Small laboratories and electronics benches still load samples and circuit boards by hand.
We want to sell them a four-axis desktop robot arm that sits beside the operator and does that work.

1. Volume: 1,500 arms a year. Factory cost: 1,200 euros at most. Special tooling must pay for itself within 3,000 arms.
2. Payload: 0.5 kg, gripper included, centred on the tool axis. The tool stays upright wherever it goes.
3. Reach: 400 mm from the arm's turning axis, with the tool face 100 mm above the table. Stations lie over 280° around it.
4. Every axis turns at 300°/s. The tool axis returns to a place within ±0.05 mm.
5. The tool turns through at least one full turn and holds against 0.5 N m about its axis.
6. The base stands within 220 x 220 mm, sockets included, and bolts to our tables with M5 screws on 180 x 160 mm. Only a desk adapter and a stop button may stand outside the robot.
7. One person lifts it: 10 kg at most.
8. Supply: 48 V DC, 150 W rated.
9. Existing grippers need a 40 mm round face with an 8 mm H7 centre bore. On a 30 mm circle it has four M3 threads, 22.5° off the centre lines, and a 3 mm H7 pin hole.
10. Air through 4 mm tube and an 8-pin M8 signal socket near the tool, with no lines hanging beside the arm. Also 16 inputs and 16 outputs at 24 V, and Ethernet.
11. A two-channel stop. The arm must not drop its load when power fails. Operators teach it by leading it by hand.
12. Dry indoor use, eight hours a day.
13. We are a small machine builder with a metal-cutting shop. Our fitters cannot shim joints or match parts by hand.

**Design reasoning**

**What the shoulder has to hold**

The hard case is the arm stretched out level with 0.5 kg on the tool. I allow 0.55 kg for the wrist, 0.4 kg for the forearm and its levelling link, and 0.7 kg for the upper arm and what swings with it.

The first question is where the motors sit. A plain serial arm has a motor at each joint. A 50 W servo with a brake weighs 0.55 kg, and at the elbow, 175 mm out, it adds 0.55 x 9.81 x 0.175 = 0.94 N m to the shoulder. It also needs another motor to keep the tool upright. I put both arm motors in the turret instead. A crank and rod work the forearm, and two parallelograms in series, joined by plates at the elbow, keep the wrist upright.

The forearm then keeps its angle when the shoulder moves, so its whole load acts at the elbow. The shoulder (J2) holds 1.45 x 9.81 x 0.175 + 0.7 x 9.81 x 0.088, about 3.1 N m. The forearm drive (J3) holds about 2.1 N m.

Both links are 175 mm long, the shoulder stands 43.5 mm ahead of the turning axis (J1), and the tool axis is 66 mm beyond the wrist pivot. With the upper arm 84° from upright and the forearm 24° below level, the reach is 43.5 + 174 + 160 + 66 = 443 mm, with the tool face about 100 mm above the table.

**Keeping the parallelograms open**

A parallelogram loses its grip as it folds flat. All short sides are 45 mm. I set the rear pair 30° above the rearward level and the front pair 50° above the forward level, which centres each in its range. The worst levers are 45 x sin 35° = 26 mm and 45 x sin 25° = 19 mm. The crank and rod would fold too, so the controller keeps the two arm angles within 60° of each other. At that limit J3's peak of 7 N m puts 7 / (0.045 x sin 30°) = 311 N in the rod. Two MR115 bearings side by side in each eye bear 560 N.

**Belts rather than precision gears**

A 0.159 N m servo needs at least 20:1 to hold 3.1 N m. Strain-wave gears would do it in one step, but three sets would take a large share of 1,200 euros. Toothed belts are cheap, have little play and let the arm be led by hand. One stage of 23.4:1 from a 16-tooth pulley needs a wheel 239 mm across, so I use two: 16:100 on a 2 mm belt, then 16:60 on a 3 mm belt 15 wide. That gives 3.5 N m rated on J2 and J3. The servos' full peak of 11 N m would put 384 N in the second belts, and their maker allows 425 N slow but only 300 N at full speed. So the drives limit both servos to twice their rated torque: 7 N m at the joint, and 384 x 7 / 11 = 244 N in the belt. That still covers the 3.1 + 2 = 5.1 N m that J2 needs to hold and speed up.

J1 carries no weight about its axis, only inertia: about 0.27 kg m² at full reach. Stopping from 300°/s in 0.1 s takes 0.27 x 52 = 14 N m. A 75 W servo through 28.1:1 gives 6.4 N m rated and 16 N m peak. Its second belt is 20 wide and pulls 372 N at the peak, for 440 N allowed at full speed.

A motor in line with J1 would block the way for the leads. It hangs beside the shaft under a partition, and the shaft has a 20 mm bore. Two 6807 bearings and a 51107 thrust bearing carry the turret. The lock nut loads the stack with 800 N, which keeps the thrust bearing shut to about 800 x 0.022 / 2 = 9 N m. At rest, the stretched arm tips it with about 6.6 N m. Speeding up J2 with 2 N m, on top of the 3.1 that hold the arm, adds about 6.6 x 2 / 3.1 = 4.3 N m, which would open the bearing. So before release the nut's load must be raised to at least 10.9 / 0.011, about 1,000 N.

On the tool axis (J4), a flat 0.095 N m motor alone would give way far below the 0.5 N m asked. I specify it with a 10:1 planetary reducer: 0.095 x 10 x 0.9 = 0.85 N m.

**Play, without hand fitting**

Play of 0.02 mm at the crank's 6 mm bore radius becomes 0.6 mm at the wrist. So the crank is pressed onto its shaft as well as keyed, pinions are shrunk on, and the large wheels and pulleys are screwed and dowelled. Levelling pivots use shouldered pins that slip in from outside and are clamped by a screw. On each capped pivot one bearing is flanged and located by its cap. The other finds its own place and is bonded there, so no shims are needed.

**What 1,500 a year allows**

Milled from solid, the turret starts as a 113 x 84 x 146 mm block of 3.7 kg, most of it chips. Spread over 3,000 arms, a gravity die makes more sense. The A356 casting parts at the shoulder axis, with 1.2° of draft in its hollows; the outer faces of its cheeks, the seats and the holes are machined.

The base shell, both levelling links and the wrist housing have constant sections, so they are 6063 extrusions, milled to outline. The solid corners that take the base's screws and the cable grooves come with the section. Upper arm, forearm, crank, rod and elbow plates are milled from 6061, because their bores need machining anyway. The turret's covers are moulded polycarbonate with 2 mm walls. Flat covers are laser-cut 5052. The main shafts are turned C45, the ground countershafts 42CrMo4, and the caps and most small pivot pins stainless 303. Large pulleys are turned from drawn toothed bar, which saves cutting teeth.

Servos, belts, bearings, pinions, sockets and fittings are bought.

**Leads**

Eight lines rise through the J1 shaft: power and encoder leads for three motors, the tool signal lead and the air tube. Nothing ties them there, so they twist over at least 0.3 m. Four go on in an 18 x 4.6 mm groove in the rear link, cross the elbow as a flat loop and continue in the front link. Foam pads grip them, so they bend in the loops and do not slide. Air and signals end on the front link; the gripper's own short lines have to take up the tool's ±360°.

**Building and opening it**

The J1 drive is built on its partition and lowered into the shell. Turret, upper arm, shoulder shafts and belts follow, then forearm, links and wrist. Leads are plugged into the boards last, before rear panel and foot plate close the base. Spare loops let both come off 50 mm while still plugged. The top is in two halves that lift out to reach J1's first belt.

**Check against the brief**

- Payload: met for holding, 3.1 of 3.5 N m on J2 and 2.1 of 3.5 on J3. Speeding up adds about 2 N m, so J2's heat over a working day is to be tested.
- Upright tool: met by the linkage.
- Reach and sweep: met, 443 mm and 320°.
- Speed: met. The fastest motor runs at 1,406 of 3,000 rpm.
- Repeatability: to be tested.
- Tool axis: met, 0.85 N m and ±360°.
- Base: met, 190 mm wide and 200 mm long over the sockets, with the table's hole pattern and the controller inside.
- Mass: met, about 8 kg.
- Supply: 48 V met; the 150 W draw is to be tested in a working cycle.
- Air, signals, inputs, outputs and Ethernet: met, with 40 terminals for the 32 inputs and outputs. The loop over the elbow stays in view.
- Gripper face: diameter and threads met. The centre bore takes a spigot up to 3 mm long, so the buyer must be asked whether the existing grippers fit, and H7 must go on the drawing for bore and pin hole.
- Stop and power failure: to be tested. The stop has two channels, and J2 and J3 have power-off brakes. J2's must hold 3.1 / 23.4 = 0.13 N m at the motor and J3's 0.09, to be confirmed with the supplier. J1 and J4 are upright and have none.
- Hand teaching: missed until the fixed stops and covers named below are worked out, as the links can catch the fingers of whoever leads the arm. Belts and a single planetary stage turn back; the effort is to be tested.
- Dry use, eight hours a day: dry rooms met, with shielded bearings in the arm's pivots and no other seals; the life of belts, bearings and bending leads is to be tested.
- No shimming or matching: met.
- Cost and tooling payback: not costed. Belts, extrusions and the casting serve them, but parts, die, moulds and extrusion tools must be priced before release.

Some weak spots stay open. Before release the model needs the fixed stops and the covers described here, which it still lacks. The brakes of J2 and J3 sit on the motors, so a torn belt in either stage lets the arm fall; a brake or catch on the shoulder shafts must be added too. The reducer's 10 arcminutes of backlash does nothing on the tool axis, but gives ±0.036 mm at 25 mm from it. The elbow bearings sit only 15 mm apart; if the forearm alone takes a 0.1 s stop of J1, each sees more than 400 N, and an MR148 bears only about 390 N at rest. What the levelling link takes off them must be worked out, and the bearings set wider apart if that is too little. J2 and J3 have no hard stops, only the controller's limits. A controller fault or a strong hand can fold the links onto fingers, so fixed stops for J2, J3 and the angle between them must be worked out and added: where they fit among the moving links, and how they take a blow at 300°/s without overloading the rod's bearings. Fingers can be caught within the limits too, as the rod comes within 0.6 mm of the rear link when both arm angles are at the same end of their range: the gaps between the links must be covered, and the covers tried over the full swing. The fittings on the front link hold in 2.3 mm of thread, and need panel nuts in the groove below.

design.py (build123d, millimetres) builds the pieces and their assembly, and ends with product, the parts list, where each made piece names the folder of its shop programs. Its other words: bodies: what moves as one, the first standing still; joins: how the copies of a body hold; joints: a tree, each at 0 in the pose drawn; loops: pins that close a linkage; couples: gears, screws, belts and cables; cables: drawn only; order: each copy with the way it comes from, and how far; show: about six seconds of the product at work; stands: false if it is held, hung or bolted down; mounted: what a wall, door or bench holds; yearly: how many are made in a year; spec: the ratings, loads, sizes and flows of such a product; drives: what moves each axis; tools: tool points with their payload; tolerances: datums, sizes and fits that matter, by piece. Part 1 of 4:

FILE: design.py
"""Four-axis desktop arm with two parallelograms, belt drives and its controller in the base."""
import functools
import math
from collections import namedtuple

from build123d import *

# The arm points to -x. Pieces of the arm are drawn from its left side: x to the rear, y up, z to the left.

# ---- Axes and linkage
J2_ANGLE, J3_ANGLE = 45, 45  # upper arm from upright, forearm below level
J1_RANGE, J2_RANGE, J3_RANGE, J4_RANGE = (-160, 160), (-25, 85), (-25, 105), (-360, 360)
SHOULDER = (-43.5, 224)
LINK, CRANK, TOOL_OFFSET = 175, 45, 66
REAR_ANGLE, FRONT_ANGLE = 30, 130  # directions of the levelling pivots from the main pivots
EYE = 10  # radius of the links' ends
LEAD = 0.3  # lead-in chamfer
PRESS, SLIP = 0.02, 0.04  # interference and clearance
BLEND = 3.3  # inside corners of milled outlines

# ---- Standard parts
PITCH = {2: 0.4, 2.5: 0.45, 3: 0.5, 4: 0.7, 5: 0.8, 8: 0.75, 10: 1, 12: 0.75, 35: 1.5}
CLEAR = {2: 2.2, 2.5: 2.7, 3: 3.4, 4: 4.5, 5: 5.5}
SOCKET_HEAD = {2: (3.8, 2, 1.5), 3: (5.5, 3, 2.5), 4: (7, 4, 3)}  # ISO 4762: diameter, height, key
BUTTON_HEAD = {2.5: (4.7, 1.4, 1.5), 3: (5.7, 1.65, 2), 4: (7.6, 2.2, 2.5)}  # ISO 7380
FLANGED_HEAD = (6.9, 0.7, 5.2)  # ISO 7380-2, M3: the flange, its thickness, and the button on it
SUNK_KEY, SUNK_HEAD = {2: 1.3, 2.5: 1.5, 3: 2, 4: 2.5, 5: 3}, 2.24  # ISO 10642: key, head over diameter
MAIN_BEARING, THRUST_BEARING = (35, 47, 7), (35, 52, 12)  # 6807 and 51107: bore, outside, width
THRUST_BALL, THRUST_BALLS, THRUST_TRACK = 6.35, 19, sum(THRUST_BEARING[:2]) / 4
FOLLOWER_BEARING, COUNTER_BEARING = (12, 24, 6), (8, 22, 7)  # 6901 and 608
PIVOT_BEARING, PIVOT_FLANGE, ROD_BEARING = (5, 10, 4), (11.6, 0.8), (5, 11, 4)  # MR105, the flange that makes it an MF105, and MR115
ELBOW_BEARING, PLATE_BEARING = (8, 14, 4), (10, 15, 4)  # MR148 and 6700
MAIN_BORE, FOLLOWER_BORE, COUNTER_BORE, ANCHOR_BORE, ROD_BORE, ELBOW_BORE, PLATE_BORE = (  # N7 seats
    round(size[1] - 0.01, 2) for size in (MAIN_BEARING, FOLLOWER_BEARING, COUNTER_BEARING, PIVOT_BEARING, ROD_BEARING, ELBOW_BEARING, PLATE_BEARING))
PIVOT_BORE = PIVOT_BEARING[1] + 0.02  # G7
LOCK_NUT, WASHER = (52, 44, 8), (9, 0.8)  # KM7: outside, face, width; the captive washer of an M4 screw
DOWEL, DOWEL_LENGTH, SHORT_DOWEL = 3, 8, 6
STANDOFF_D = 4.2  # hole for an M3 clinch standoff

# ---- Base
BASE_X, BASE_LENGTH, BASE_WIDTH, BASE_HEIGHT, BASE_CORNER = -5, 190, 170, 109, 10
FOOT_WIDTH, FOOT_ROWS, FOOT_HOLE, FOOT_HOLES, FOOT_THREADS, FOOT_SLOT = 190, 180, 5.3, 80, 60, 28
FOOT_T = 4.76
SHELL_WALL, PORT_R, RIB = 4, 4, 8
PORTS = [(BASE_X + x, y) for x in (-86, 86) for y in (-76, 76)]
RIB_PLACES = [(x, y) for x in (-40, 42) for y in (-77, 77)]
TOP_T, TOP_RIM = 3.04, 2.5
TOP_SEAM, FINGER_NOTCH = 0.2, (30, 7)  # between the halves of the top; in the rear rim, to lift them
TOP_POSTS = [(x, y) for x in (-5.5, 5.5) for y in (-75, 75)]
LAMP_AT, LAMP_D, LAMP_BORE = (-78, -63.5), 15, 10
LAMP_BOARD, LAMP_BOARD_AT, LAMP_POST = (18, 30), (-76.5, -62), 12
LAMP_HOLES, LAMP_PLUG_AT = [(-4.5, -11), (-4.5, 11)], (4, 0)
BOARD_T, BOARD_HOLE = 1.6, 3.2
DRIVE_BOARD, DRIVE_POST = [(-32, -70), (64, -70), (64, 70), (-90, 70), (-90, -10), (-32, -10, 2)], 10  # round the J1 motor
DRIVE_HOLES = [(-27, -65), (59, -65), (59, 65), (-68, 65), (-85, -5)]
POWER_PLUG, POWER_PITCH, POWER_PIN_D = (12.7, 7.4, 17.6), 3, 1.02  # Micro-Fit 3.0, 2 x 3 poles, upright, mated
SIGNAL_PLUG, SIGNAL_PITCH, LAMP_PLUG = (9.9, 5, 9), 2, (9.6, 13.9, 4.8)  # JST PHD, 2 x 4 poles, upright, and JST PH, 6 poles, side entry, mated
POWER_PLUGS = {"supply": (58, -38, 90), "J1": (-71, -4, 0), "J2": (-13, -64, 0), "J3": (39, -64, 0), "J4": (13, -64, 0), "resistor": (58, -20, 90), "link": (16, 64, 0)}  # place and turn
SIGNAL_PLUGS = {"J1": (-57, -5, 0), "J2": (-26, 65, 0), "J3": (-12, 65, 0), "J4": (2, 65, 0), "cell": (44, 65, 0), "link": (30, 65, 0)}
RESISTOR_AT, RESISTOR, RESISTOR_LUGS, RESISTOR_HOLES = (30, -46), (14, 27, 14), 49, [(-9.9, -9.15), (9.9, 9.15)]  # 25 W aluminium case, on the partition
CELL_AT, CELL, HOLDER, HOLDER_EARS = (26, 50), (14.5, 25), (18, 34, 12), 21  # half-AA lithium cell on the partition
PANEL, PANEL_T, PANEL_Z, WINDOW = (148, 84), 1.52, 56, (134, 72)
PANEL_SCREWS = [(x, y) for x in (-55, 55) for y in (-39, 39)]
CONTROL_BOARD, CONTROL_AT, CONTROL_POST = (100, 68), (14, 0), 18
CONTROL_HOLES = [(x, y) for x in (-46, 46) for y in (-30, 30)]
SOCKETS = {  # on the controller board: width, height, depth, places
    "Terminal socket": (37, 12, 23, [(-21, 20), (21, 20)]),
    "Ethernet socket": (16, 13.5, 18.5, [(-34, -1), (-14, -1)]),
    "USB socket": (14, 6.5, 18.5, [(7, 3), (7, -7)]),
    "Encoder socket": (23, 8, 23, [(33, 1)]),
    "Stop socket": (16, 8, 23, [(30, -16)]),
}
CONTROL_POWER, CONTROL_PLUGS = (33, -27, 0), {"link": (18, -28, 0), "tool": (4, -28, 0), "lamp": (-35, 30, 0)}  # on its back
SWITCH_AT, SWITCH_CUT, INLET_AT, INLET_D, AIR_AT, AIR_D = (-54, 20), (19.2, 13), (-54, -2), 16, (-54, -23), 12
INLET_LENGTH = (11.5, 12)  # GX16, before and behind its flange's face

# ---- Belt drives. Heights count outward from the cheek, or its like on J1
# The second belts pull 178 N in a usual move of J2 and 244 N at its limited peak, 372 N at the peak of J1. Their maker rates them, slow and at full speed, 425 and 300 N (15 wide) and 600 and 440 N (20 wide).
FAST_PITCH, MOTOR_TEETH, WHEEL_TEETH, FAST_WIDTH, FAST_BELT = 2, 16, 100, 10, {"J1": 308, "J2": 296, "J3": 296}
SLOW_PITCH, SLOW_BELT = 3, {"J1": 330, "J2": 255, "J3": 240}
PINION_TEETH, PULLEY_TEETH, SLOW_WIDTH = {"J1": 20, "J2": 16, "J3": 16}, {"J1": 90, "J2": 60, "J3": 60}, {"J1": 20, "J2": 15, "J3": 15}
COUNTER_WAY = {"J1": -145, "J2": -75.5, "J3": 84}  # from the axis to its countershaft, seen from the second belt's side
MOTOR_WAY = {"J1": -87, "J2": 29, "J3": 13}  # from the countershaft to the motor, seen from the first belt's side
BELT_FORM = {2: (0.254, 0.38, 0.75, 0.62, 0.555), 3: (0.381, 0.88, 1.14, 0.96, 0.85)}  # 2GT and 3GT: land inside and back outside the pitch line; tooth height, half root, tip radius
GROOVE_ROOM = 0.02  # under a tooth's tip; its flanks bear
RATIO = {axis: WHEEL_TEETH / MOTOR_TEETH * PULLEY_TEETH[axis] / PINION_TEETH[axis] for axis in SLOW_BELT}
PULLEY_AT, PULLEY_WEB, PULLEY_RECESS, PILOT_D, PILOT_LENGTH, HUB_CIRCLE = 3, 4, 46, 20, 3.5, 14
PULLEY_WIDTH = {axis: width + 0.5 for axis, width in SLOW_WIDTH.items()}
PINION_AT, PINION_HUB, PINION_RIM = 1, 0.75, 1.7  # its flanges stand so far over its teeth
PINION_LENGTH = {axis: width + 4 for axis, width in SLOW_WIDTH.items()}
HUB_D, HUB_Z, WHEEL_CIRCLE = 21, (20, 24), 7.5  # the countershaft's flange
WHEEL_WEB, WHEEL_RIM, WHEEL_RECESS, WHEEL_HOLE = 4, (-2.5, 9), 54, 9
FAST_PLANE = HUB_Z[1] + sum(WHEEL_RIM) / 2
CARTRIDGE_D, CARTRIDGE_LENGTH, CARTRIDGE_FLANGE, CARTRIDGE_T, CARTRIDGE_CIRCLE, ADJUST = 29, 24, 52, 2.5, 21, 1.5
CARTRIDGE_SCREWS = [(0, -CARTRIDGE_CIRCLE), (-CARTRIDGE_CIRCLE, 0), (0, CARTRIDGE_CIRCLE)]
J1_CARTRIDGE_T, J1_CARTRIDGE_SCREWS = 6, [(x, y) for x in (-11, 11) for y in (-18, 18)]
SLEEVE_D, END_PLAY, GRIND = 11.5, 0.2, 0.1
MOTOR_SQUARE, MOTOR_PILOT, MOTOR_CIRCLE, MOTOR_SHAFT, MOTOR_FACE = 40, 30, 23, 25, 9
MOTOR_LENGTH = {"J1": 68, "arm": 102, "J4": 32}
MOTOR_PLUG, J4_PLUG = (12, 10, 8), (12, 9, 6)  # angled, mated
MOTOR_PLUGS = {"J1": [(-48, -90), (-61, -90)], "arm": [(-22, 180), (-70, 0)]}  # power and encoder: from the face, and the way of the lead

# ---- J1
PARTITION_X, PARTITION_Z, J1_MOTOR_Z = (-86.5, 55), (76, 84), 79
THRUST_Z, J1_END, J1_HEAD, J1_BORE, J1_SPIGOT, J1_CIRCLE = 83, 38.5, 50, 20, 24, 18
J1_PILOT, J1_THREAD, J1_SPACER = (33, 3), (35, 12.5), 2
J1_WEB, J1_RECESS = (3.6, 5.5), 74  # of its pulley: under the shaft and round it
HOUSING_Z, HOUSING_D, HOUSING_FLANGE, HOUSING_T, HOUSING_SPIGOT, HOUSING_CIRCLE = (52, 79), 56, 74, 5, 53, 32
SPIGOT_RELIEF = 0.3  # over the housing's spigot, so that its flange alone bears on the partition
STOP_Z, STOP_PIN, STOP_REACH = 100.5, (8, 16), 30  # meets the block 164 degrees each way, and bears 250 N at the tool
STOP_NOSE, STOP_BLOCK, STOP_HEIGHT, STOP_GRIP = (27, 7), (32, 50, 32), 20.5, 10
STOP_TOE = (THRUST_BEARING[1] / 2, 3)  # reach and height: it butts on the 51107's fixed washer and keeps the nose off the turning one
STOP_SCREWS = [(x, y) for x in (36.8, 45.2) for y in (-11, 11)]

# ---- Turret
TURRET_FOOT_X, TURRET_FOOT_Y, TURRET_FOOT_W = (-67, 29), (111, 119), 42
CHEEK_IN, CHEEK_OUT, CHEEK_FRONT, CHEEK_REAR, CHEEK_TOP = 30.5, 37, -84, 24, 257
CHEEK_SLOPE = ((-1, 256), (CHEEK_REAR, 230.5))
SHELF, FRONT_WALL_X, CAST_WALL, CAST_DRAFT = 196, -80, 5, 1.2
BOSS_IN, BOSS_R = 27, 29
SEAT_Y, SEAT_W, SEAT_FRONT = 117.6, 23, -24  # flat for the J1 screws
BEARING_AT, BEARING_LIP, SHAFT_SHOULDER = 29, 43, 38.5
RING_D, RING_T, RING_CIRCLE = 60, 2.5, 26.5
ANCHOR_D = 10
BRACKET_X, BRACKET_W, BRACKET_FOOT, BRACKET_STEP, BRACKET_T = (-40, 22), 21.5, 19, -27.5, 6
BRACKET_SCREWS, BRACKET_DOWEL, BRACKET_SINK, BRACKET_SEAT, BRACKET_HOLE = [(-34, -14), (-34, 14)], (-34, 0), 2, 2.7, 15
COVER_WALL, COVER_DRAFT, COVER_EDGE = 2, 1.5, 3
COVER_REAR, COVER_TOP, COVER_BOTTOM, COVER_STEP, COVER_CORNER = 75.5, 230, 120, 172, 5
COVER_FACE, COVER_TAIL = 58.5, {"J2": 65.5, "J3": 62}
BULGE_FACE, BULGE_R, BULGE_TIP, BULGE_BLEND = {"J2": 79, "J3": 75.5}, 37.8, 16, 3
COVER_POSTS = {"J2": [(-66, 190), (-1, 221), (6.5, 129)], "J3": [(-72, 189), (-1, 221), (14, 200)]}
POST_D, POST_LENGTH, WELL_D = 7, 15, 6.6
TONGUE, TONGUE_T, TONGUE_LEAD, TONGUE_LEAN = 5, 1.5, 1, 3  # the halves of the mould shut on each other in the plane of a tongue's end, which leans so many degrees
LOUVRE, LOUVRE_ROWS = (44, 2.5), [y + 5 * k for y in (132, 198) for k in range(5)]  # air comes in low and leaves high, past both motors

# ---- Arm
UPPER_X, UPPER_W, UPPER_IN, UPPER_WEB, WEB_SPAN = (-1, 11.5), 21, 17.5, (2.5, 5.5), (38, 146)
EAR_R, EAR_W, EAR_FLARE, FORK_IN = 19.5, 26, (36, 46), 15
EAR_HOLE, EAR_SPIGOT, EAR_SEAT, EAR_CIRCLE = 17, 1.5, 21, 13.5
FOLLOWER_HOLE, FOLLOWER_END, FOLLOWER_LID, FOLLOWER_CIRCLE, FOREARM_FLANGE, FOREARM_SLEEVE = 21, 7, 2.3, 14.7, 4.5, 14.8
FORE_Y, FORE_W, FORE_WALL, FORE_CHANNEL, FORE_EYE = (-14, 3), 9.5, 2, (-160, -14), 9
TAIL_H, TAIL_SLOT, FORK_PLAY, FORK_LEAD = 5, 20, 0.5, 1
PIN_HEAD, PIN_HEAD_T, PIN_SHANK, PIN_END = 9, 1.5, 7, 6.8  # of the drive rod's two pins and their bushes
CRANK_HUB, CRANK_H, CRANK_SLOT, CRANK_KEY, CRANK_WASHER = 10, 6.5, 16, (4, 16, 2.5), (18, 3)
CRANK_BORE = FOLLOWER_BEARING[0] - 0.03  # H6, a press fit on the forearm shaft's h6
ROD_W, ROD_H, ROD_EYE = 4.5, 5, 7.5  # with J2 and J3 both at -25 or both at 85 an eye clears the rear link's web by 0.6
PLATE_Z, PLATE_STEP, PLATE_EDGE, PLATE_BLEND = (10.5, 14.5, 18.5, 20.5), 31.5, 5.2, 3.048  # inside, thin field, band, boss
PIN_D, PIN_SEAT, PIN_SLEEVE = 8, 3, 12.5
CAP_D, WRIST_CAP_D, CAP_T, CAP_CIRCLE, CAP_HOLE, CAP_RELIEF = 20, 22, 3.5, 7.25, 6.2, (10.4, 2.7)
ELBOW_HEAD, ELBOW_HEAD_T, ELBOW_FLATS = 13, 2.5, 10
ELBOW_SLEEVE, ELBOW_GAP, ELBOW_SPACER = 11.5, 2 * (FORE_W - ELBOW_BEARING[2]), 11  # between the forearm's inner rings; through the fork
FRONT_W, FRONT_IN, FRONT_TOP, FRONT_WEB, FRONT_EDGE, FRONT_BELLY, FRONT_ROUND = 22.5, 19.5, 17, 9.3, -5.5, -20.5, 3
BELLY_X, WEB_END = (-45, -68, -146, -168), 11
SKIRT_STEP, SKIRT_RELIEF = -7.5, 0.8  # inside the front link's skirts, where the wrist caps pass as the forearm rises
CHANNEL, CHANNEL_DEPTH, BAND, PAD = 18, 4.6, 4, 28  # groove of both links, the four lines that lie in it as one band, and the length of the pads that grip them
FRONT_POCKET, POCKET_DEPTH = [(-52, 7), (-47.5, 1.5), (-69, -15), (-145, -15), (-161, -3.5), (-160, 7)], 1.2
FITTINGS, FITTING_THREADS, FITTING_PANEL, FITTING_RECESS = (-87.5, -113, -139), (12, 8, 10), (74, 22), 0.8  # button, socket, air
FRONT_COVER, FRONT_COVER_SCREWS, SHEET_T = (-58, -12), [(x, z) for x in (-17, -53) for z in (-13, 13)], 1.21
REAR_W, REAR_IN, REAR_SKIRT, REAR_BACK, REAR_WEB, REAR_FRAME, SKIRT_EDGE = 24.5, 21, 23, 33, 27.3, 21, 2.5
REAR_KNEES, REAR_FRAME_KNEES = (19, 151), (35, 134.5)
REAR_COVER, REAR_COVER_W, BRIDGE_SPAN, BRIDGE_W = (49, 149), 34, (20, 48), 42
REAR_COVER_SCREWS, BRIDGE_SCREWS = [(y, z) for y in (55, 143) for z in (-13, 13)], [(34, -18), (34, 18)]
LOOP_TOP = (4, 68)  # of the leads, from the elbow
J4_BOW = (-100, -14, 14)  # of the J4 leads between the front link's skirts
END_T, END_TOP, END_BEVEL, END_SCREWS, LEG_START = 5.5, 52, 4.5, (16, 32), 10
END_DOWELS = [(17, 17), (24, 43)]

# ---- Wrist, from its lower pivot
WRIST_W, WRIST_IN, WRIST_FRONT, WRIST_WALL, WRIST_WALL_TOP, WRIST_EYE = 16, 10.5, -39, 5.5, 25.5, 11
WRIST_HEEL = [(-33.5, -31), (-24.5, -21.5), (0, -21.5)]
HOUSING_SQUARE, HOUSING_WALL, HOUSING_CORNER, HOUSING_Y = 44, 1.5, 2.5, (-46, 26)
VENT_HEIGHT, VENT_SLOTS, VENT_PITCH, VENT_WIDTH, VENT_SPIGOT = 6, 9, 3.5, 1.6, 5
VENT_LENGTH, VENT_DEPTH, VENT_LAND = 9.6, 4.7, 0.5
MOTOR_PLATE_T, J4_SQUARE, J4_SHAFT, J4_FLAT = 5, 38, 8, 3.5
REDUCER_LENGTH, REDUCER_MODULE, SUN_TEETH, RING_TEETH, PLANETS = 22, 0.3, 12, 108, 3  # the planetary stage of the J4 servo
J4_RATIO = 1 + RING_TEETH / SUN_TEETH
OUTPUT_BEARING, OUTPUT_BEARING_Z, CARRIER_Z, PLANET_Z = (12, 21, 5), (-10.5, -4), (-13, -11), (-19, -13)  # two 6801; heights from the reducer's face toward the tool
WRIST_SCREWS, WRIST_DOWELS, WRIST_POCKET = [(-36.25, -5.5), (-36.25, 5.5)], [(-36.25, -13), (-36.25, 13)], (9.5, 2.5)
DUCT_Y, DUCT_D, DUCT_HOLE, DUCT_BORE = 16, 16, 13, 9  # the plugs pass the hole before the slit grommet goes in
FLANGE_FACE, FLANGE_D, FLANGE_T, FLANGE_HUB, FLANGE_HEIGHT, FLANGE_CIRCLE, FLANGE_TURN = -70, 40, 4, 16, 12.5, 15, 22.5
FLANGE_LIP = (6.5, 1)  # the shaft's end stops on it
FLANGE_KEY, FLANGE_KEYWAYS, KEY_LAND, FLAT_LENGTH = (2, 8), (1.2, 1), 1, 5  # DIN 6885 A; depths in shaft and hub; from the shaft's end; the set screw's flat


# ==== Geometry shared by the pieces
def polar(radius, angle, about=(0, 0)):
    return about[0] + radius * math.cos(math.radians(angle)), about[1] + radius * math.sin(math.radians(angle))


def circle_of(radius, count, first=0):
    return [polar(radius, first + 360 * k / count) for k in range(count)]


def lean(angle, length):
    return length * math.tan(math.radians(angle))


def corner(before, point, after):
    """Where a corner begins, its middle if it is round, and where it ends."""
    at, size = Vector(*point[:2]), point[2] if len(point) > 2 else 0
    back, on = (Vector(*before[:2]) - at).normalized(), (Vector(*after[:2]) - at).normalized()
    if size <= 0:
        return at - back * size, None, at - on * size
    half = math.acos(back.dot(on)) / 2
    return at + back * (size / math.tan(half)), at + (back + on).normalized() * (size / math.sin(half) - size), at + on * (size / math.tan(half))


def outline(points, plane=Plane.XY, eyes=(), blend=0):
    """A sketch through (x, y) or (x, y, corner radius; a chamfer if negative), with round eyes (x, y, radius) blended on."""
    corners = [corner(points[k - 1], point, points[(k + 1) % len(points)]) for k, point in enumerate(points)]
    with BuildSketch(plane) as sketch:
        with BuildLine():
            for (start, middle, end), (following, _, _) in zip(corners, corners[1:] + corners[:1]):
                if middle is not None:
                    ThreePointArc(start, middle, end)
                elif (end - start).length > 1e-6:
                    Line(start, end)
                if (following - end).length > 1e-6:
                    Line(end, following)
        make_face()
        for x, y, radius in eyes:
            with Locations((x, y)):
                Circle(radius)
        if blend:
            face = sketch.faces()[0]
            inside = lambda v: sum(face.is_inside(Vector(*polar(0.05, a, (v.X, v.Y)))) for a in range(1, 360, 10))
            fillet([v for v in sketch.vertices() if inside(v) > 19], blend)
    return sketch.sketch


def both_sides(points):
    """Half an outline and its mirror image across the first axis."""
    return points + [(p[0], -p[1], *p[2:]) for p in reversed(points)]


def rectangle(x0, x1, y0, y1, radius=0):
    return [(x0, y0, radius), (x1, y0, radius), (x1, y1, radius), (x0, y1, radius)]


def inset(points, step):
    """A counter-clockwise outline moved inward, its corner radii with it."""
    moved = []
    for k, (x, y, radius) in enumerate(points):
        at = Vector(x, y)
        a, b = (at - Vector(*points[k - 1][:2])).normalized(), (Vector(*points[(k + 1) % len(points)][:2]) - at).normalized()
        at += Vector(-a.Y - b.Y, a.X + b.X) * (step / (1 + a.dot(b)))
        moved.append((at.X, at.Y, radius - step * math.copysign(1, a.cross(b).Z)))
    return moved


def touch(centre, radius, point, side):
    """Where a line from a point touches a circle."""
    x, y = point[0] - centre[0], point[1] - centre[1]
    return polar(radius, math.degrees(math.atan2(y, x) + side * math.acos(radius / math.hypot(x, y))), centre)


def section(points):
    """The half section (radius, height) of a turned piece."""
    return outline(points, Plane.XZ)


def sides(x, y, w, turn=0):
    """A place on the left face and its like on the right, z outward."""
    return [Pos(x, y, w) * Rot(0, 0, turn), Pos(x, y, -w) * Rot(0, 0, turn) * Rot(180, 0, 0)]


def on(points, z=0, frame=Location()):
    return [frame * Pos(x, y, z) for x, y in points]


def facing(at, way):
    return Plane(origin=at, z_dir=way).location


FLIP = Rot(180, 0, 0)


def cut(tool, places):
    with Locations(*places):
        add(tool, mode=Mode.SUBTRACT)


@functools.cache
def hole_of(*points):
    with BuildPart() as tool:
        revolve(section([(0, 0), *points]), Axis.Z)
    return tool.part


def drilled(d, depth):
    return hole_of((d / 2, 0), (d / 2, -depth), (0, -depth))


def tapped(d, depth):
    """A blind thread over its drilled core."""
    core, floor = (d - PITCH[d]) / 2, depth + 2 * PITCH[d]
    return hole_of((d / 2, 0), (d / 2, -depth), (core, -depth), (core, -floor), (0, -floor - 0.6 * core))


def seat(d, depth, point=False):
    """A reamed or bored hole with its lead-in."""
    return hole_of((d / 2 + LEAD, 0), (d / 2, -LEAD), (d / 2, -depth), (0, -depth - 0.3 * d * point))


def countersunk(d, depth):
    head = SUNK_HEAD * d / 2
    return hole_of((head, 0), (CLEAR[d] / 2, CLEAR[d] / 2 - head), (CLEAR[d] / 2, -depth), (0, -depth))


def counterbored(d, sink, depth):
    head = SOCKET_HEAD[d][0] / 2 + 0.25
    return hole_of((head, 0), (head, -sink), (CLEAR[d] / 2, -sink), (CLEAR[d] / 2, -depth), (0, -depth))


def slot(length, width, depth, turn=0):
    with BuildPart() as tool:
        with BuildSketch():
            SlotOverall(length, width, rotation=turn)
        extrude(amount=-depth)
    return tool.part


def blind_dowel(depth):
    return seat(DOWEL - 0.01, depth, True)


def ring(outside, bore, length):
    with BuildPart() as part:
        revolve(section([(bore / 2, 0, -0.2), (outside / 2, 0, -0.2), (outside / 2, length, -0.2), (bore / 2, length, -0.2)]), Axis.Z)
    return part.part


# ---- Where the links stand
REAR_PIVOT, FRONT_PIVOT = polar(CRANK, REAR_ANGLE), polar(CRANK, FRONT_ANGLE)
ANCHOR = polar(CRANK, REAR_ANGLE, SHOULDER)
SIDE = Rot(90, 0, 0)
AXIS = SIDE * Pos(*SHOULDER)
UPPER = AXIS * Rot(0, 0, J2_ANGLE)
CRANK_FRAME = AXIS * Rot(0, 0, J3_ANGLE)
ROD = AXIS * Pos(*polar(CRANK, J3_ANGLE)) * Rot(0, 0, J2_ANGLE)
REAR = AXIS * Pos(*REAR_PIVOT) * Rot(0, 0, J2_ANGLE)
ELBOW = AXIS * Pos(*polar(LINK, 90 + J2_ANGLE))
FORE = ELBOW * Rot(0, 0, J3_ANGLE)
FRONT = ELBOW * Pos(*FRONT_PIVOT) * Rot(0, 0, J3_ANGLE)
WRIST = ELBOW * Pos(*polar(LINK, 180 + J3_ANGLE))
TOOL = WRIST * Pos(-TOOL_OFFSET, 0) * Rot(-90, 0, 0)  # upright again, on the J4 axis
PANEL_FRAME = Plane.YZ.offset(BASE_X + BASE_LENGTH / 2).location * Pos(0, PANEL_Z)
CONTROL_FRAME = PANEL_FRAME * Pos(*CONTROL_AT, -CONTROL_POST - BOARD_T)
DRIVE_FRAME = Pos(0, 0, DRIVE_POST)
LAMP_FRAME = Pos(*LAMP_BOARD_AT, PARTITION_Z[1] + LAMP_POST)
FRONT_BACK = FRONT * Rot(-90, 0, 0)  # on the front link, z out of its top
REAR_BACK_FRAME = Plane(origin=(REAR_BACK, 0, 0), x_dir=(0, 1, 0), z_dir=(1, 0, 0)).location


# ---- Where the belts run
def pitch_radius(teeth, pitch):
    return teeth * pitch / (2 * math.pi)


class Stage:
    """A toothed belt from a large pulley at `at` to a small one in the direction `way`, their teeth in mesh."""

    def __init__(self, frame, at, way, pitch, large, small, length, large_turn):
        self.pitch, self.teeth = pitch, round(length / pitch)
        self.r1, self.r2, self.centres = pitch_radius(large, pitch), pitch_radius(small, pitch), length / 4
        for _ in range(40):
            self.slant = math.asin((self.r1 - self.r2) / self.centres)
            self.run = (length - self.r1 * (math.pi + 2 * self.slant) - self.r2 * (math.pi - 2 * self.slant)) / 2
            self.centres = (self.centres + self.run / math.cos(self.slant)) / 2
        self.first = (math.pi / 2 - self.slant - math.radians(large_turn - way)) * self.r1 % pitch
        self.small_turn = way + math.degrees(math.pi / 2 - self.slant - (self.first - self.run) / self.r2)
        self.small_at = polar(self.centres, way, at)
        self.belt = frame * Pos(*at) * Rot(0, 0, way)
        self.large = frame * Pos(*at) * Rot(0, 0, large_turn)
        self.small = frame * Pos(*self.small_at) * Rot(0, 0, self.small_turn)

    def point(self, along, out):
        """So far clockwise along the pitch line from the top of the large pulley, and so far outside it."""
        a, along = self.slant, along % (self.teeth * self.pitch)
        wrap = self.r2 * (math.pi - 2 * a)
        if along < self.run:
            return (self.r1 + out) * math.sin(a) + along * math.cos(a), (self.r1 + out) * math.cos(a) - along * math.sin(a)
        if along < self.run + wrap:
            return polar(self.r2 + out, math.degrees(math.pi / 2 - a - (along - self.run) / self.r2), (self.centres, 0))
        along -= self.run + wrap
        if along < self.run:
            return self.centres + (self.r2 + out) * math.sin(a) - along * math.cos(a), -(self.r2 + out) * math.cos(a) - along * math.sin(a)
        return polar(self.r1 + out, math.degrees(a - math.pi / 2 - (along - self.run) / self.r1))


LEFT, RIGHT = [AXIS * place for place in sides(0, 0, CHEEK_OUT)]
J1_FOOT = J1_END - J1_WEB[0] + PULLEY_AT + PULLEY_WIDTH["J1"]
SLOW_FRAME = {"J1": Pos(0, 0, J1_FOOT) * FLIP, "J2": LEFT, "J3": RIGHT}
FAST_FRAME = {"J1": Pos(0, 0, J1_MOTOR_Z - MOTOR_FACE), "J2": LEFT, "J3": RIGHT}
OUTPUT_TURN = {"J1": 0, "J2": J2_ANGLE, "J3": -J3_ANGLE}
SLOW, FAST, CARTRIDGE, MOTOR = {}, {}, {}, {}
for axis, hand in (("J1", -1), ("J2", 1), ("J3", 1)):  # the two belts of J1 face opposite ways
    SLOW[axis] = Stage(SLOW_FRAME[axis], (0, 0), COUNTER_WAY[axis], SLOW_PITCH, PULLEY_TEETH[axis], PINION_TEETH[axis], SLOW_BELT[axis], OUTPUT_TURN[axis])
    counter = (SLOW[axis].small_at[0], hand * SLOW[axis].small_at[1])
    FAST[axis] = Stage(FAST_FRAME[axis], counter, MOTOR_WAY[axis], FAST_PITCH, WHEEL_TEETH, MOTOR_TEETH, FAST_BELT[axis], hand * SLOW[axis].small_turn)
    CARTRIDGE[axis] = FAST_FRAME[axis] * Pos(*counter) * Rot(0, 0, 180 + hand * COUNTER_WAY[axis])
    MOTOR[axis] = FAST_FRAME[axis] * Pos(*FAST[axis].small_at, MOTOR_FACE) * Rot(0, 0, MOTOR_WAY[axis] * (hand < 0))
J1_UNDER, J1_OVER = (z - J1_MOTOR_Z + MOTOR_FACE for z in PARTITION_Z)  # the partition's faces, from the J1 cartridge's origin
IN_TURRET = SIDE.inverse()
ANCHOR_WAY = Vector(CHEEK_SLOPE[0][1] - CHEEK_SLOPE[1][1], CHEEK_SLOPE[1][0] - CHEEK_SLOPE[0][0]).normalized()  # square to the cheeks' slope
ANCHOR_WALL = (Vector(*CHEEK_SLOPE[0]) - Vector(*ANCHOR)).dot(ANCHOR_WAY)
ANCHOR_SCREWS = [facing(Vector(*ANCHOR, w) + ANCHOR_WAY * ANCHOR_WALL, ANCHOR_WAY) for w in (3 - CHEEK_OUT, CHEEK_OUT - 3)]


# ==== Base
def base_outline(width, step=0):
    return inset(rectangle(BASE_X - BASE_LENGTH / 2, BASE_X + BASE_LENGTH / 2, -width / 2, width / 2, BASE_CORNER), step)


HOLDER_SCREWS = [(CELL_AT[0], CELL_AT[1] + y) for y in (-HOLDER_EARS, HOLDER_EARS)]
RESISTOR_SCREWS = [(RESISTOR_AT[0] + x, RESISTOR_AT[1] + y) for x, y in RESISTOR_HOLES]
POWER_PINS = [(POWER_PITCH * x, POWER_PITCH * y) for y in (-0.5, 0.5) for x in (-1, 0, 1)]


def make_foot_plate():
    rows = (-FOOT_ROWS / 2, FOOT_ROWS / 2)
    with BuildPart() as plate:
        extrude(outline(base_outline(FOOT_WIDTH)), FOOT_T)
        cut(drilled(FOOT_HOLE, FOOT_T), on([(BASE_X + x, y) for x in (-FOOT_HOLES, FOOT_HOLES) for y in rows], FOOT_T))  # M5 table bolts on 180 x 160
        cut(drilled(5, FOOT_T), on([(BASE_X + x, y) for x in (-FOOT_THREADS, FOOT_THREADS) for y in rows], FOOT_T))
        cut(slot(2 * FOOT_SLOT + FOOT_HOLE, FOOT_HOLE, FOOT_T), on([(BASE_X, y) for y in rows], FOOT_T))
        cut(countersunk(4, FOOT_T), [place * FLIP for place in on(PORTS)])
        cut(drilled(STANDOFF_D, FOOT_T), on(DRIVE_HOLES, FOOT_T))
    return plate.part


def shell_room():
    """The hollow of the shell's extrusion, round its corner ports and side ribs."""
    front, rear, side = BASE_X - BASE_LENGTH / 2 + SHELL_WALL, BASE_X + BASE_LENGTH / 2 - SHELL_WALL, BASE_WIDTH / 2 - SHELL_WALL
    (x0, _), (x1, y) = PORTS[0], PORTS[-1]
    ribs = [p for x, _ in RIB_PLACES[::2] for p in ((x - RIB / 2, side, 1.5), (x - RIB / 2, side - RIB, 3), (x + RIB / 2, side - RIB, 3), (x + RIB / 2, side, 1.5))]
    return both_sides([(front, y - PORT_R, 2), (x0 + PORT_R, y - PORT_R, PORT_R), (x0 + PORT_R, side, 2), *ribs, (x1 - PORT_R, side, 2), (x1 - PORT_R, y - PORT_R, PORT_R), (rear, y - PORT_R, 2)])


def make_base_shell():
    ledge = BASE_HEIGHT - TOP_T
    with BuildPart() as shell:
        extrude(outline(base_outline(BASE_WIDTH), Plane.XY.offset(FOOT_T)), BASE_HEIGHT - FOOT_T)
        extrude(outline(shell_room()), BASE_HEIGHT, mode=Mode.SUBTRACT)
        extrude(outline(base_outline(BASE_WIDTH, TOP_RIM), Plane.XY.offset(ledge)), TOP_T, mode=Mode.SUBTRACT)
        side = BASE_WIDTH / 2 - SHELL_WALL
        extrude(outline(rectangle(RIB_PLACES[0][0] - RIB, RIB_PLACES[-1][0] + RIB, -side, side), Plane.XY.offset(PARTITION_Z[0])), BASE_HEIGHT, mode=Mode.SUBTRACT)
        for (width, height), depth in ((PANEL, PANEL_T), (WINDOW, SHELL_WALL + 1)):
            extrude(outline(rectangle(-width / 2, width / 2, -height / 2, height / 2, 5), Plane(PANEL_FRAME)), -depth, mode=Mode.SUBTRACT)
        width, depth = FINGER_NOTCH
        extrude(outline(rectangle(-width / 2, width / 2, BASE_HEIGHT - depth, BASE_HEIGHT + depth, 5), Plane.YZ.offset(BASE_X + BASE_LENGTH / 2)), -SHELL_WALL - 1, mode=Mode.SUBTRACT)
        cut(tapped(3, 7), on(PORTS, ledge))
        cut(tapped(4, 9), [place * FLIP for place in on(PORTS, FOOT_T)])
        cut(tapped(4, 10), on(RIB_PLACES, PARTITION_Z[0]))
        cut(drilled(2.5, SHELL_WALL), on(PANEL_SCREWS, 0, PANEL_FRAME))
    return shell.part


def top_half(keep):
    """With the turret turned across it, either half lifts out and frees J1's first belt, its tension screws, the lamp and the cell."""
    with BuildPart() as cover:
        extrude(outline(base_outline(BASE_WIDTH, TOP_RIM + 0.2)), TOP_T)
        cut(drilled(J1_HEAD + 2, TOP_T), on([(0, 0)], TOP_T))
        cut(drilled(LAMP_D + 0.2, TOP_T), on([LAMP_AT], TOP_T))
        cut(countersunk(3, TOP_T), on(PORTS + TOP_POSTS, TOP_T))
        split(bisect_by=Plane.YZ.offset(TOP_SEAM / 2 * (1 if keep == Keep.TOP else -1)), keep=keep)
    return cover.part


def make_front_top_cover():
    return top_half(Keep.BOTTOM)


def make_rear_top_cover():
    return top_half(Keep.TOP)


def make_lamp_ring():
    with BuildPart() as lens:
        revolve(section([(0, -2), (LAMP_D / 2 + 1, -2), (LAMP_D / 2 + 1, 0), (LAMP_D / 2, 0), (LAMP_D / 2, TOP_T, -0.2), (LAMP_BORE / 2, TOP_T), (LAMP_BORE / 2, TOP_T - SHEET_T), (0, TOP_T - SHEET_T)]), Axis.Z)
    return lens.part


def make_lamp_mask():
    with BuildPart() as mask:
        with BuildSketch():
            Circle(LAMP_BORE / 2 - 0.1)
        extrude(amount=SHEET_T)
    return mask.part


def make_rear_panel():
    with BuildPart() as panel:
        extrude(outline(inset(rectangle(-PANEL[0] / 2, PANEL[0] / 2, -PANEL[1] / 2, PANEL[1] / 2, 5), 0.2)), -PANEL_T)
        with BuildSketch():
            for width, height, _, places in SOCKETS.values():
                with Locations(*on(places, 0, Pos(*CONTROL_AT))):
                    Rectangle(width + 0.8, height + 0.8)
            with Locations(SWITCH_AT):
                Rectangle(*SWITCH_CUT)
            with Locations((CONTROL_AT[0] - 14, -22)), GridLocations(5, 1, 9, 1):  # vents
                SlotOverall(16, 2.5, rotation=90)
        extrude(amount=-PANEL_T, mode=Mode.SUBTRACT)
        cut(drilled(INLET_D + 0.2, PANEL_T), on([INLET_AT]))
        cut(drilled(AIR_D + 0.2, PANEL_T), on([AIR_AT]))
        cut(drilled(STANDOFF_D, PANEL_T), on(CONTROL_HOLES, 0, Pos(*CONTROL_AT)))
        cut(drilled(CLEAR[2.5], PANEL_T), on(PANEL_SCREWS))
    return panel.part


def board_outline(size):
    return rectangle(-size[0] / 2, size[0] / 2, -size[1] / 2, size[1] / 2)


def board(corners, holes, power_plugs=()):
    with BuildPart() as bare:
        extrude(outline(corners), BOARD_T)
        cut(drilled(BOARD_HOLE, BOARD_T), on(holes, BOARD_T))
        for x, y, turn in power_plugs:
            cut(drilled(POWER_PIN_D, BOARD_T), on(POWER_PINS, BOARD_T, Pos(x, y) * Rot(0, 0, turn)))
    return bare.part


def make_drive_board():
    return board(DRIVE_BOARD, DRIVE_HOLES, POWER_PLUGS.values())


def make_controller_board():
    return board(board_outline(CONTROL_BOARD), CONTROL_HOLES, [CONTROL_POWER])


def make_lamp_board():
    return board(board_outline(LAMP_BOARD), LAMP_HOLES)


# ==== J1
MOTOR_SCREWS = circle_of(MOTOR_CIRCLE, 4, 45)


def adjusting_slot(d, depth):
    return slot(d + 2 * ADJUST, d, depth)


def make_partition():
    low, high = PARTITION_Z
    side, t = BASE_WIDTH / 2 - SHELL_WALL - 0.3, high - low
    with BuildPart() as plate:
        extrude(outline(rectangle(*PARTITION_X, -side, side, 4), Plane.XY.offset(low)), t)
        cut(drilled(BEARING_LIP, t), on([(0, 0)], high))
        cut(seat(THRUST_BEARING[1] + 1, high - THRUST_Z), on([(0, 0)], high))  # the washer finds its own centre
        cut(seat(HOUSING_SPIGOT, HOUSING_Z[1] + SPIGOT_RELIEF - low), [Pos(0, 0, low) * FLIP])
        cut(drilled(4, t), on(circle_of(HOUSING_CIRCLE, 4, 45) + STOP_SCREWS, high))
        cut(adjusting_slot(CARTRIDGE_D + 0.2, t), on([(0, 0)], J1_OVER, CARTRIDGE["J1"]))
        cut(adjusting_slot(CLEAR[4], t), on(J1_CARTRIDGE_SCREWS, J1_OVER, CARTRIDGE["J1"]) + on(MOTOR_SCREWS, high - J1_MOTOR_Z, MOTOR["J1"]))
        half = MOTOR_SQUARE / 2 + 0.5
        extrude(outline(rectangle(-half - ADJUST, half + ADJUST, -half, half, 3.3), Plane(MOTOR["J1"])), -t, mode=Mode.SUBTRACT)
        cut(adjusting_slot(MOTOR_PILOT + 0.2, t), [MOTOR["J1"] * FLIP])
        cut(drilled(CLEAR[4], t), on(RIB_PLACES, high))
        cut(drilled(3, t), on(TOP_POSTS + HOLDER_SCREWS + RESISTOR_SCREWS, high) + on(LAMP_HOLES, high, Pos(*LAMP_BOARD_AT)))
    return plate.part


def make_j1_housing():
    (low, high), outside, width, under = HOUSING_Z, MAIN_BORE, MAIN_BEARING[2], PARTITION_Z[0]
    with BuildPart() as housing:
        revolve(section([
            (outside / 2, low, -LEAD), (HOUSING_D / 2, low, -0.5), (HOUSING_D / 2, under - HOUSING_T), (HOUSING_FLANGE / 2, under - HOUSING_T, -0.5), (HOUSING_FLANGE / 2, under, -0.5),
            ((HOUSING_SPIGOT - SLIP) / 2, under), ((HOUSING_SPIGOT - SLIP) / 2, high, -LEAD), (outside / 2, high, -LEAD),
            (outside / 2, high - width), (BEARING_LIP / 2, high - width), (BEARING_LIP / 2, low + width), (outside / 2, low + width)]), Axis.Z)
        cut(drilled(CLEAR[4], HOUSING_T), on(circle_of(HOUSING_CIRCLE, 4, 45), under))
    return housing.part


HUB_SCREWS, HUB_DOWEL_AT = circle_of(HUB_CIRCLE, 4, 45), [(HUB_CIRCLE, 0)]
WHEEL_SCREWS, WHEEL_DOWEL_AT = circle_of(WHEEL_CIRCLE, 4, 45), [(WHEEL_CIRCLE, 0)]
EAR_SCREWS, EAR_DOWEL, FOLLOWER_SCREWS = circle_of(EAR_CIRCLE, 4, 22.5), polar(EAR_CIRCLE, 67.5), circle_of(FOLLOWER_CIRCLE, 4)
TURRET_SCREWS, TURRET_DOWEL = circle_of(J1_CIRCLE, 4, 45), (J1_CIRCLE, 0)
PILOT_R, JOURNAL_R = (PILOT_D - SLIP) / 2, MAIN_BEARING[0] / 2


def pulley_seat(frame, depth=None):
    """Four threads and a dowel hole in the end face of a drive shaft."""
    cut(drilled(3, depth) if depth else tapped(3, 7), on(HUB_SCREWS, 0, frame))
    cut(seat(DOWEL - 0.01, depth or 6, not depth), on(HUB_DOWEL_AT, 0, frame))


def make_j1_shaft():
    neck, top = THRUST_Z + THRUST_BEARING[2], TURRET_FOOT_Y[0]
    pilot, thread_start = (J1_PILOT[0] - SLIP) / 2, J1_END + J1_PILOT[1]
    with BuildPart() as shaft:
        revolve(section([
            (J1_BORE / 2, J1_END, -1), (pilot, J1_END, -LEAD), (pilot, thread_start), (JOURNAL_R, thread_start, -0.8), (JOURNAL_R, neck),
            (J1_HEAD / 2, neck, -LEAD), (J1_HEAD / 2, top, -LEAD), ((J1_SPIGOT - SLIP) / 2, top), ((J1_SPIGOT - SLIP) / 2, top + 2.5, -LEAD), (J1_BORE / 2, top + 2.5, -0.5)]), Axis.Z)
        pulley_seat(Pos(0, 0, J1_END) * FLIP)
        cut(tapped(4, 8), on(TURRET_SCREWS, top))
        cut(blind_dowel(6), on([TURRET_DOWEL], top))
        cut(seat(STOP_PIN[0] - 0.01, STOP_PIN[1] + J1_HEAD / 2 - STOP_REACH + 0.7, True), [facing((-J1_HEAD / 2, 0, STOP_Z), (-1, 0, 0))])
    return shaft.part

def make_j1_spacer():
    """The lock nut, tightened to 6 N m, pushes through it on the lower bearing's inner ring: 800 N on the thrust bearing, which then stays shut up to 9 N m of tipping moment."""
    return ring(SHAFT_SHOULDER, MAIN_BEARING[0] + 0.1, J1_SPACER)


def make_stop_block():
    (tip, nose), (x0, x1, width) = STOP_NOSE, STOP_BLOCK
    with BuildPart() as block:
        for front, height in ((tip, STOP_HEIGHT), STOP_TOE):
            extrude(outline(both_sides([(front, nose / 2, 0.5), (x0, nose / 2, BLEND), (x0, width / 2, 1), (x1, width / 2, 1)])), height, dir=(0, 0, 1))
        cut(counterbored(4, STOP_HEIGHT - STOP_GRIP, STOP_HEIGHT), on(STOP_SCREWS, STOP_HEIGHT))
    return block.part


# ==== Belt drives
COUNTER_R = COUNTER_BEARING[0] / 2
ARM_SPAN = (-CARTRIDGE_LENGTH, PINION_AT)  # over both bearings of a countershaft
J1_SPAN = (J1_FOOT - PINION_AT - J1_MOTOR_Z + MOTOR_FACE, HUB_Z[0] - 0.5)
COUNTER_SPAN = {"J1": J1_SPAN, "J2": ARM_SPAN, "J3": ARM_SPAN}
COUNTER_END = {"J1": J1_SPAN[0] - PINION_LENGTH["J1"], "J2": ARM_SPAN[0], "J3": ARM_SPAN[0]}


def counter_seats(span, top):
    """The inside of a cartridge, from its top down."""
    (low, high), seat_r, width = span, COUNTER_BORE / 2, COUNTER_BEARING[2]
    lip = COUNTER_BEARING[1] / 2 - 1.25
    return [(seat_r, top, -LEAD), (seat_r, high - width), (lip, high - width), (lip, low + width), (seat_r, low + width), (seat_r, low, -LEAD), (CARTRIDGE_D / 2, low, -0.5)]


def make_cartridge():
    with BuildPart() as cartridge:
        revolve(section([*counter_seats(ARM_SPAN, CARTRIDGE_T), (CARTRIDGE_D / 2, 0), (CARTRIDGE_FLANGE / 2, 0, -LEAD), (CARTRIDGE_FLANGE / 2, CARTRIDGE_T, -LEAD)]), Axis.Z)
        cut(adjusting_slot(CLEAR[4], CARTRIDGE_T), on(CARTRIDGE_SCREWS, CARTRIDGE_T))
    return cartridge.part


def make_j1_cartridge():
    """Its flange lies under the partition, near the second belt."""
    body, rim, under = CARTRIDGE_D / 2, CARTRIDGE_FLANGE / 2, J1_UNDER - J1_CARTRIDGE_T
    with BuildPart() as cartridge:
        revolve(section([*counter_seats(J1_SPAN, J1_SPAN[1]), (body, under, -1), (rim, under, -LEAD), (rim, J1_UNDER, -LEAD), (body, J1_UNDER), (body, J1_SPAN[1], -0.5)]), Axis.Z)
        cut(drilled(4, J1_CARTRIDGE_T), on(J1_CARTRIDGE_SCREWS, J1_UNDER))
    return cartridge.part


def counter_sleeve(span):
    return ring(SLEEVE_D, COUNTER_BEARING[0] + 0.1, span[1] - span[0] - 2 * COUNTER_BEARING[2])


def make_counter_sleeve():
    return counter_sleeve(ARM_SPAN)


def make_j1_counter_sleeve():
    return counter_sleeve(J1_SPAN)


def countershaft(axis, stock=0):
    """The wheel is screwed and dowelled to its flange, and the pinion shrunk on its ground k5 shank: neither has play."""
    (under, face), end, shank = HUB_Z, COUNTER_END[axis] + END_PLAY, COUNTER_R + stock
    shoulder = [(shank, J1_SPAN[1]), (SLEEVE_D / 2, J1_SPAN[1]), (SLEEVE_D / 2, under)] if axis == "J1" else [(shank, under)]
    pilot, top = COUNTER_R - SLIP / 2, face + PILOT_LENGTH
    with BuildPart() as shaft:
        revolve(section([(0, end), (shank, end, -LEAD - stock), *shoulder, (HUB_D / 2, under, -LEAD), (HUB_D / 2, face, -LEAD), (pilot, face), (pilot, top, -LEAD), (0, top)]), Axis.Z)
        cut(drilled(3, face - under), on(WHEEL_SCREWS, face))
        cut(seat(DOWEL - 0.01, face - under), on(WHEEL_DOWEL_AT, face))
        cut(tapped(3, 9), [Pos(0, 0, end) * FLIP])
    return shaft.part


def make_countershaft():
    return countershaft("J2")


def make_j1_countershaft():
    return countershaft("J1")


def tip_radius(teeth, pitch):
    return pitch_radius(teeth, pitch) - BELT_FORM[pitch][0]


def toothed(count, pitch, point, room=0):
    """A closed row of round teeth or grooves; point(along, out) lays them on a pitch line."""
    land, _, height, root, radius = BELT_FORM[pitch]
    flank, depth = polar(radius, 15, (0, height - radius))
    tooth = [(-root, 0), (-flank, depth), (0, height + room), (flank, depth), (root, 0), (pitch - root, 0)]
    with BuildLine() as row:
        edges = []
        for k in range(count):
            a, b, c, d, e, f = [point(k * pitch + along, -land - inward) for along, inward in tooth]
            edges += [Edge.make_line(a, b), Edge.make_three_point_arc(b, c, d), Edge.make_line(d, e), Edge.make_line(e, f)]
        add(edges)
    return row.wire()


def pulley_bar(teeth, pitch):
    """The section of pulley bar with the belt maker's round grooves, the first on +x."""
    r = pitch_radius(teeth, pitch)
    return Face(toothed(teeth, pitch, lambda along, out: polar(r + out, math.degrees(along / r)), GROOVE_ROOM))


def wheel_room():
    (low, high), recess = WHEEL_RIM, WHEEL_RECESS / 2
    return [(0, low), (recess + LEAD, low), (recess, low + LEAD), (recess, 0), (COUNTER_R, 0, -LEAD), (COUNTER_R, WHEEL_WEB), (recess, WHEEL_WEB), (recess, high - LEAD), (recess + LEAD, high), (0, high)]


def make_wheel():
    low, high = WHEEL_RIM
    with BuildPart() as wheel:
        extrude(Pos(0, 0, low) * pulley_bar(WHEEL_TEETH, FAST_PITCH), high - low, dir=(0, 0, 1))
        revolve(section(wheel_room()), Axis.Z, mode=Mode.SUBTRACT)
        cut(drilled(WHEEL_HOLE, WHEEL_WEB), on(circle_of(CARTRIDGE_CIRCLE, 4, 45), WHEEL_WEB))  # a key reaches the cartridge's screws through them
        cut(drilled(CLEAR[3], WHEEL_WEB), on(WHEEL_SCREWS, WHEEL_WEB))
        cut(drilled(DOWEL + 0.03, WHEEL_WEB), on(WHEEL_DOWEL_AT, WHEEL_WEB))
    return wheel.part


def pulley_room(axis):
    """A cup, with its web on z = 0."""
    width = PULLEY_WIDTH[axis]
    if axis == "J1":
        recess, web = J1_RECESS / 2, [(J1_BORE / 2, 0, -LEAD), (J1_BORE / 2, J1_WEB[0]), (J1_PILOT[0] / 2, J1_WEB[0]), (J1_PILOT[0] / 2, J1_WEB[1], -LEAD), (J1_RECESS / 2, J1_WEB[1])]
    else:
        recess, web = PULLEY_RECESS / 2, [(PILOT_D / 2, 0, -LEAD), (PILOT_D / 2, PULLEY_WEB, -LEAD), (PULLEY_RECESS / 2, PULLEY_WEB)]
    (bore, *_), *rest = web
    return [(0, 0), (bore + LEAD, 0), (bore, LEAD), *rest, (recess, width - LEAD), (recess + LEAD, width), (0, width)]


def pulley(axis):
    web = J1_WEB[0] if axis == "J1" else PULLEY_WEB
    with BuildPart() as cup:
        extrude(pulley_bar(PULLEY_TEETH[axis], SLOW_PITCH), PULLEY_WIDTH[axis], dir=(0, 0, 1))
        revolve(section(pulley_room(axis)), Axis.Z, mode=Mode.SUBTRACT)
        cut(drilled(CLEAR[3], web), on(HUB_SCREWS, web))
        cut(drilled(DOWEL + 0.03, web), on(HUB_DOWEL_AT, web))
    return cup.part


def make_pulley():
    return pulley("J2")


def make_j1_pulley():
    return pulley("J1")


# ==== Turret, parted at the shoulder axis and drawn from the die forward and rearward
def drafted(w, way=1):
    """What lies within w of the middle at the parting, and widens from there (or narrows, with way -1)."""
    x, reach = SHOULDER[0], 80
    with BuildPart() as wedge:
        extrude(outline(both_sides([(x - reach, w + way * lean(CAST_DRAFT, reach)), (x, w), (x + reach, w + way * lean(CAST_DRAFT, reach))]), Plane.XZ), -2 * CHEEK_TOP)
    return wedge.part


def cheek_outline():
    x, foot = SHOULDER[0], TURRET_FOOT_Y[1] - 2
    return [(TURRET_FOOT_X[0], foot), (CHEEK_REAR, foot), CHEEK_SLOPE[1], (*CHEEK_SLOPE[0], 4), (x, CHEEK_TOP), (CHEEK_FRONT, CHEEK_TOP - lean(CAST_DRAFT, x - CHEEK_FRONT), 34),
            (CHEEK_FRONT, 145, 44), (TURRET_FOOT_X[0], 128, 5)]


def front_recess():
    x = SHOULDER[0]
    with BuildPart() as recess:
        extrude(outline([(x + 10, SHELF + lean(CAST_DRAFT, 10)), (x + 10, 280), (-100, 280), (-100, 112), (TURRET_FOOT_X[0] - 0.6, 112), (TURRET_FOOT_X[0] + 1, 132, 8),
                         (FRONT_WALL_X, 147, 38), (FRONT_WALL_X, SHELF - lean(CAST_DRAFT, x - FRONT_WALL_X), 9)]), CHEEK_OUT, both=True)
        extrude(outline(both_sides([(-101, CHEEK_IN + lean(CAST_DRAFT, x + 101)), (x + 11, CHEEK_IN - lean(CAST_DRAFT, 11))]), Plane.XZ), -300, mode=Mode.INTERSECT)
        fillet([e for e in recess.edges() if min(abs(v.Z) for v in e.vertices()) > 20 and e.bounding_box().size.Z < 2 and 112.1 < e.center().Y < SHELF + 1 and -99 < e.center().X < x + 9], 2.5)
        split(bisect_by=Plane.YZ.offset(x), keep=Keep.BOTTOM)
    return recess.part


def rear_hollow():
    x, inner, floor = SHOULDER[0], FRONT_WALL_X + CAST_WALL, TURRET_FOOT_Y[1]
    toe = TURRET_FOOT_X[0] + CAST_WALL + 1
    with BuildPart() as hollow:
        extrude(outline([(toe, floor + lean(CAST_DRAFT, TURRET_FOOT_X[1] - toe), 3), (TURRET_FOOT_X[1], floor), (TURRET_FOOT_X[1], 280), (x, 280), (x, SHELF - CAST_WALL),
                         (inner, SHELF - CAST_WALL - lean(CAST_DRAFT, x - inner), 4), (inner, 149, 33), (toe, 135, 10)]), CHEEK_OUT, both=True)
        extrude(outline(both_sides([(x - 50, CHEEK_IN - lean(CAST_DRAFT, 50)), (x + 80, CHEEK_IN + lean(CAST_DRAFT, 80))]), Plane.XZ), -300, mode=Mode.INTERSECT)
        fillet([e for e in hollow.edges() if min(abs(v.Z) for v in e.vertices()) > 20 and e.bounding_box().size.Z < 3 and e.center().Y < SHELF and e.center().X < 0], 2)
    return hollow.part


def turret_bosses():
    with BuildPart() as bosses:
        with Locations(*sides(*SHOULDER, CHEEK_IN + 2)):
            add(hole_of((BOSS_R + 3, 0), (BOSS_R, BOSS_IN - CHEEK_IN - 2), (0, BOSS_IN - CHEEK_IN - 2)))
        add(drafted(BOSS_IN), mode=Mode.SUBTRACT)
    return bosses.part


def make_turret():
    (x0, x1), (y0, y1) = TURRET_FOOT_X, TURRET_FOOT_Y
    with BuildPart() as turret:
        extrude(outline(cheek_outline()), CHEEK_OUT, both=True)
        extrude(outline(rectangle(x0, x1, -TURRET_FOOT_W, TURRET_FOOT_W, 2), Plane.XZ.offset(-y0)), y0 - y1)
        add(front_recess(), mode=Mode.SUBTRACT)
        add(rear_hollow(), mode=Mode.SUBTRACT)
        add(turret_bosses())
        # Foot: spigot seat, cable bore, screws and dowel for the J1 shaft
        extrude(outline(rectangle(SEAT_Y, SEAT_Y + 25, -SEAT_W - 5, SEAT_W + 5, 9.6), Plane.YZ.offset(SEAT_FRONT)), x1 - SEAT_FRONT, mode=Mode.SUBTRACT)
        under = IN_TURRET * Pos(0, 0, y0) * FLIP
        cut(seat(J1_SPIGOT, 3), [under])
        cut(drilled(J1_BORE, 12), [under])
        cut(drilled(CLEAR[4], 12), on(TURRET_SCREWS, 0, under))
        cut(drilled(DOWEL + 0.03, 12), on([TURRET_DOWEL], 0, under))
        # Cheeks: shoulder bearings, cartridges, motor brackets, cover posts and anchors
        for axis, sign in (("J2", 1), ("J3", -1)):
            face, cartridge, motor = IN_TURRET * SLOW_FRAME[axis], IN_TURRET * CARTRIDGE[axis], IN_TURRET * MOTOR[axis]
            cut(seat(MAIN_BORE, CHEEK_OUT - BEARING_AT), [face])
            cut(drilled(BEARING_LIP, 12), [face])
            cut(tapped(2.5, 6.5), on(circle_of(RING_CIRCLE, 4, 45), 0, face))
            cut(adjusting_slot(CARTRIDGE_D + 0.2, 9), [cartridge])
            cut(drilled(4, 9), on(CARTRIDGE_SCREWS, 0, cartridge) + on(BRACKET_SCREWS, -MOTOR_FACE, motor))
            cut(drilled(DOWEL - 0.01, 9), on([BRACKET_DOWEL], -MOTOR_FACE, motor))
            cut(tapped(3, 8), [sides(x, y, CHEEK_OUT)[sign < 0] for x, y in COVER_POSTS[axis]])
        cut(seat(ANCHOR_D, 9), sides(*ANCHOR, CHEEK_OUT))
        cut(drilled(3, ANCHOR_WALL), ANCHOR_SCREWS)
    return turret.part


def make_motor_bracket():
    """It centres the motor and leads its heat to the cheek, on which it slides to tension the first belt."""
    x0, x1 = BRACKET_X
    with BuildPart() as bracket:
        extrude(outline([(BRACKET_STEP, -BRACKET_W), (x1, -BRACKET_W, 2), (x1, BRACKET_W, 2), (BRACKET_STEP, BRACKET_W)]), BRACKET_T)
        extrude(outline([(x0, -BRACKET_W, 2), (x0 + BRACKET_FOOT, -BRACKET_W), (x0 + BRACKET_FOOT, BRACKET_W), (x0, BRACKET_W, 2)]), -MOTOR_FACE)
        cut(seat(MOTOR_PILOT + 0.02, BRACKET_SEAT), [FLIP])
        cut(drilled(BRACKET_HOLE, BRACKET_T), on([(0, 0)], BRACKET_T))
        cut(counterbored(4, BRACKET_SINK, BRACKET_T), on(MOTOR_SCREWS, BRACKET_T))
        cut(adjusting_slot(CLEAR[4], MOTOR_FACE), on(BRACKET_SCREWS))
        cut(slot(2 * (BRACKET_DOWEL[0] - x0 + ADJUST) + DOWEL, DOWEL + 0.05, DOWEL_LENGTH / 2), [Pos(x0, 0, -MOTOR_FACE) * FLIP])  # open in front: it slides onto its dowel
    return bracket.part


# ---- Shoulder shafts, from the cheek's outer face
EAR, SHOULDER_Z, RING_Z = EAR_W - CHEEK_OUT, BEARING_AT - CHEEK_OUT, BEARING_AT + MAIN_BEARING[2] - CHEEK_OUT
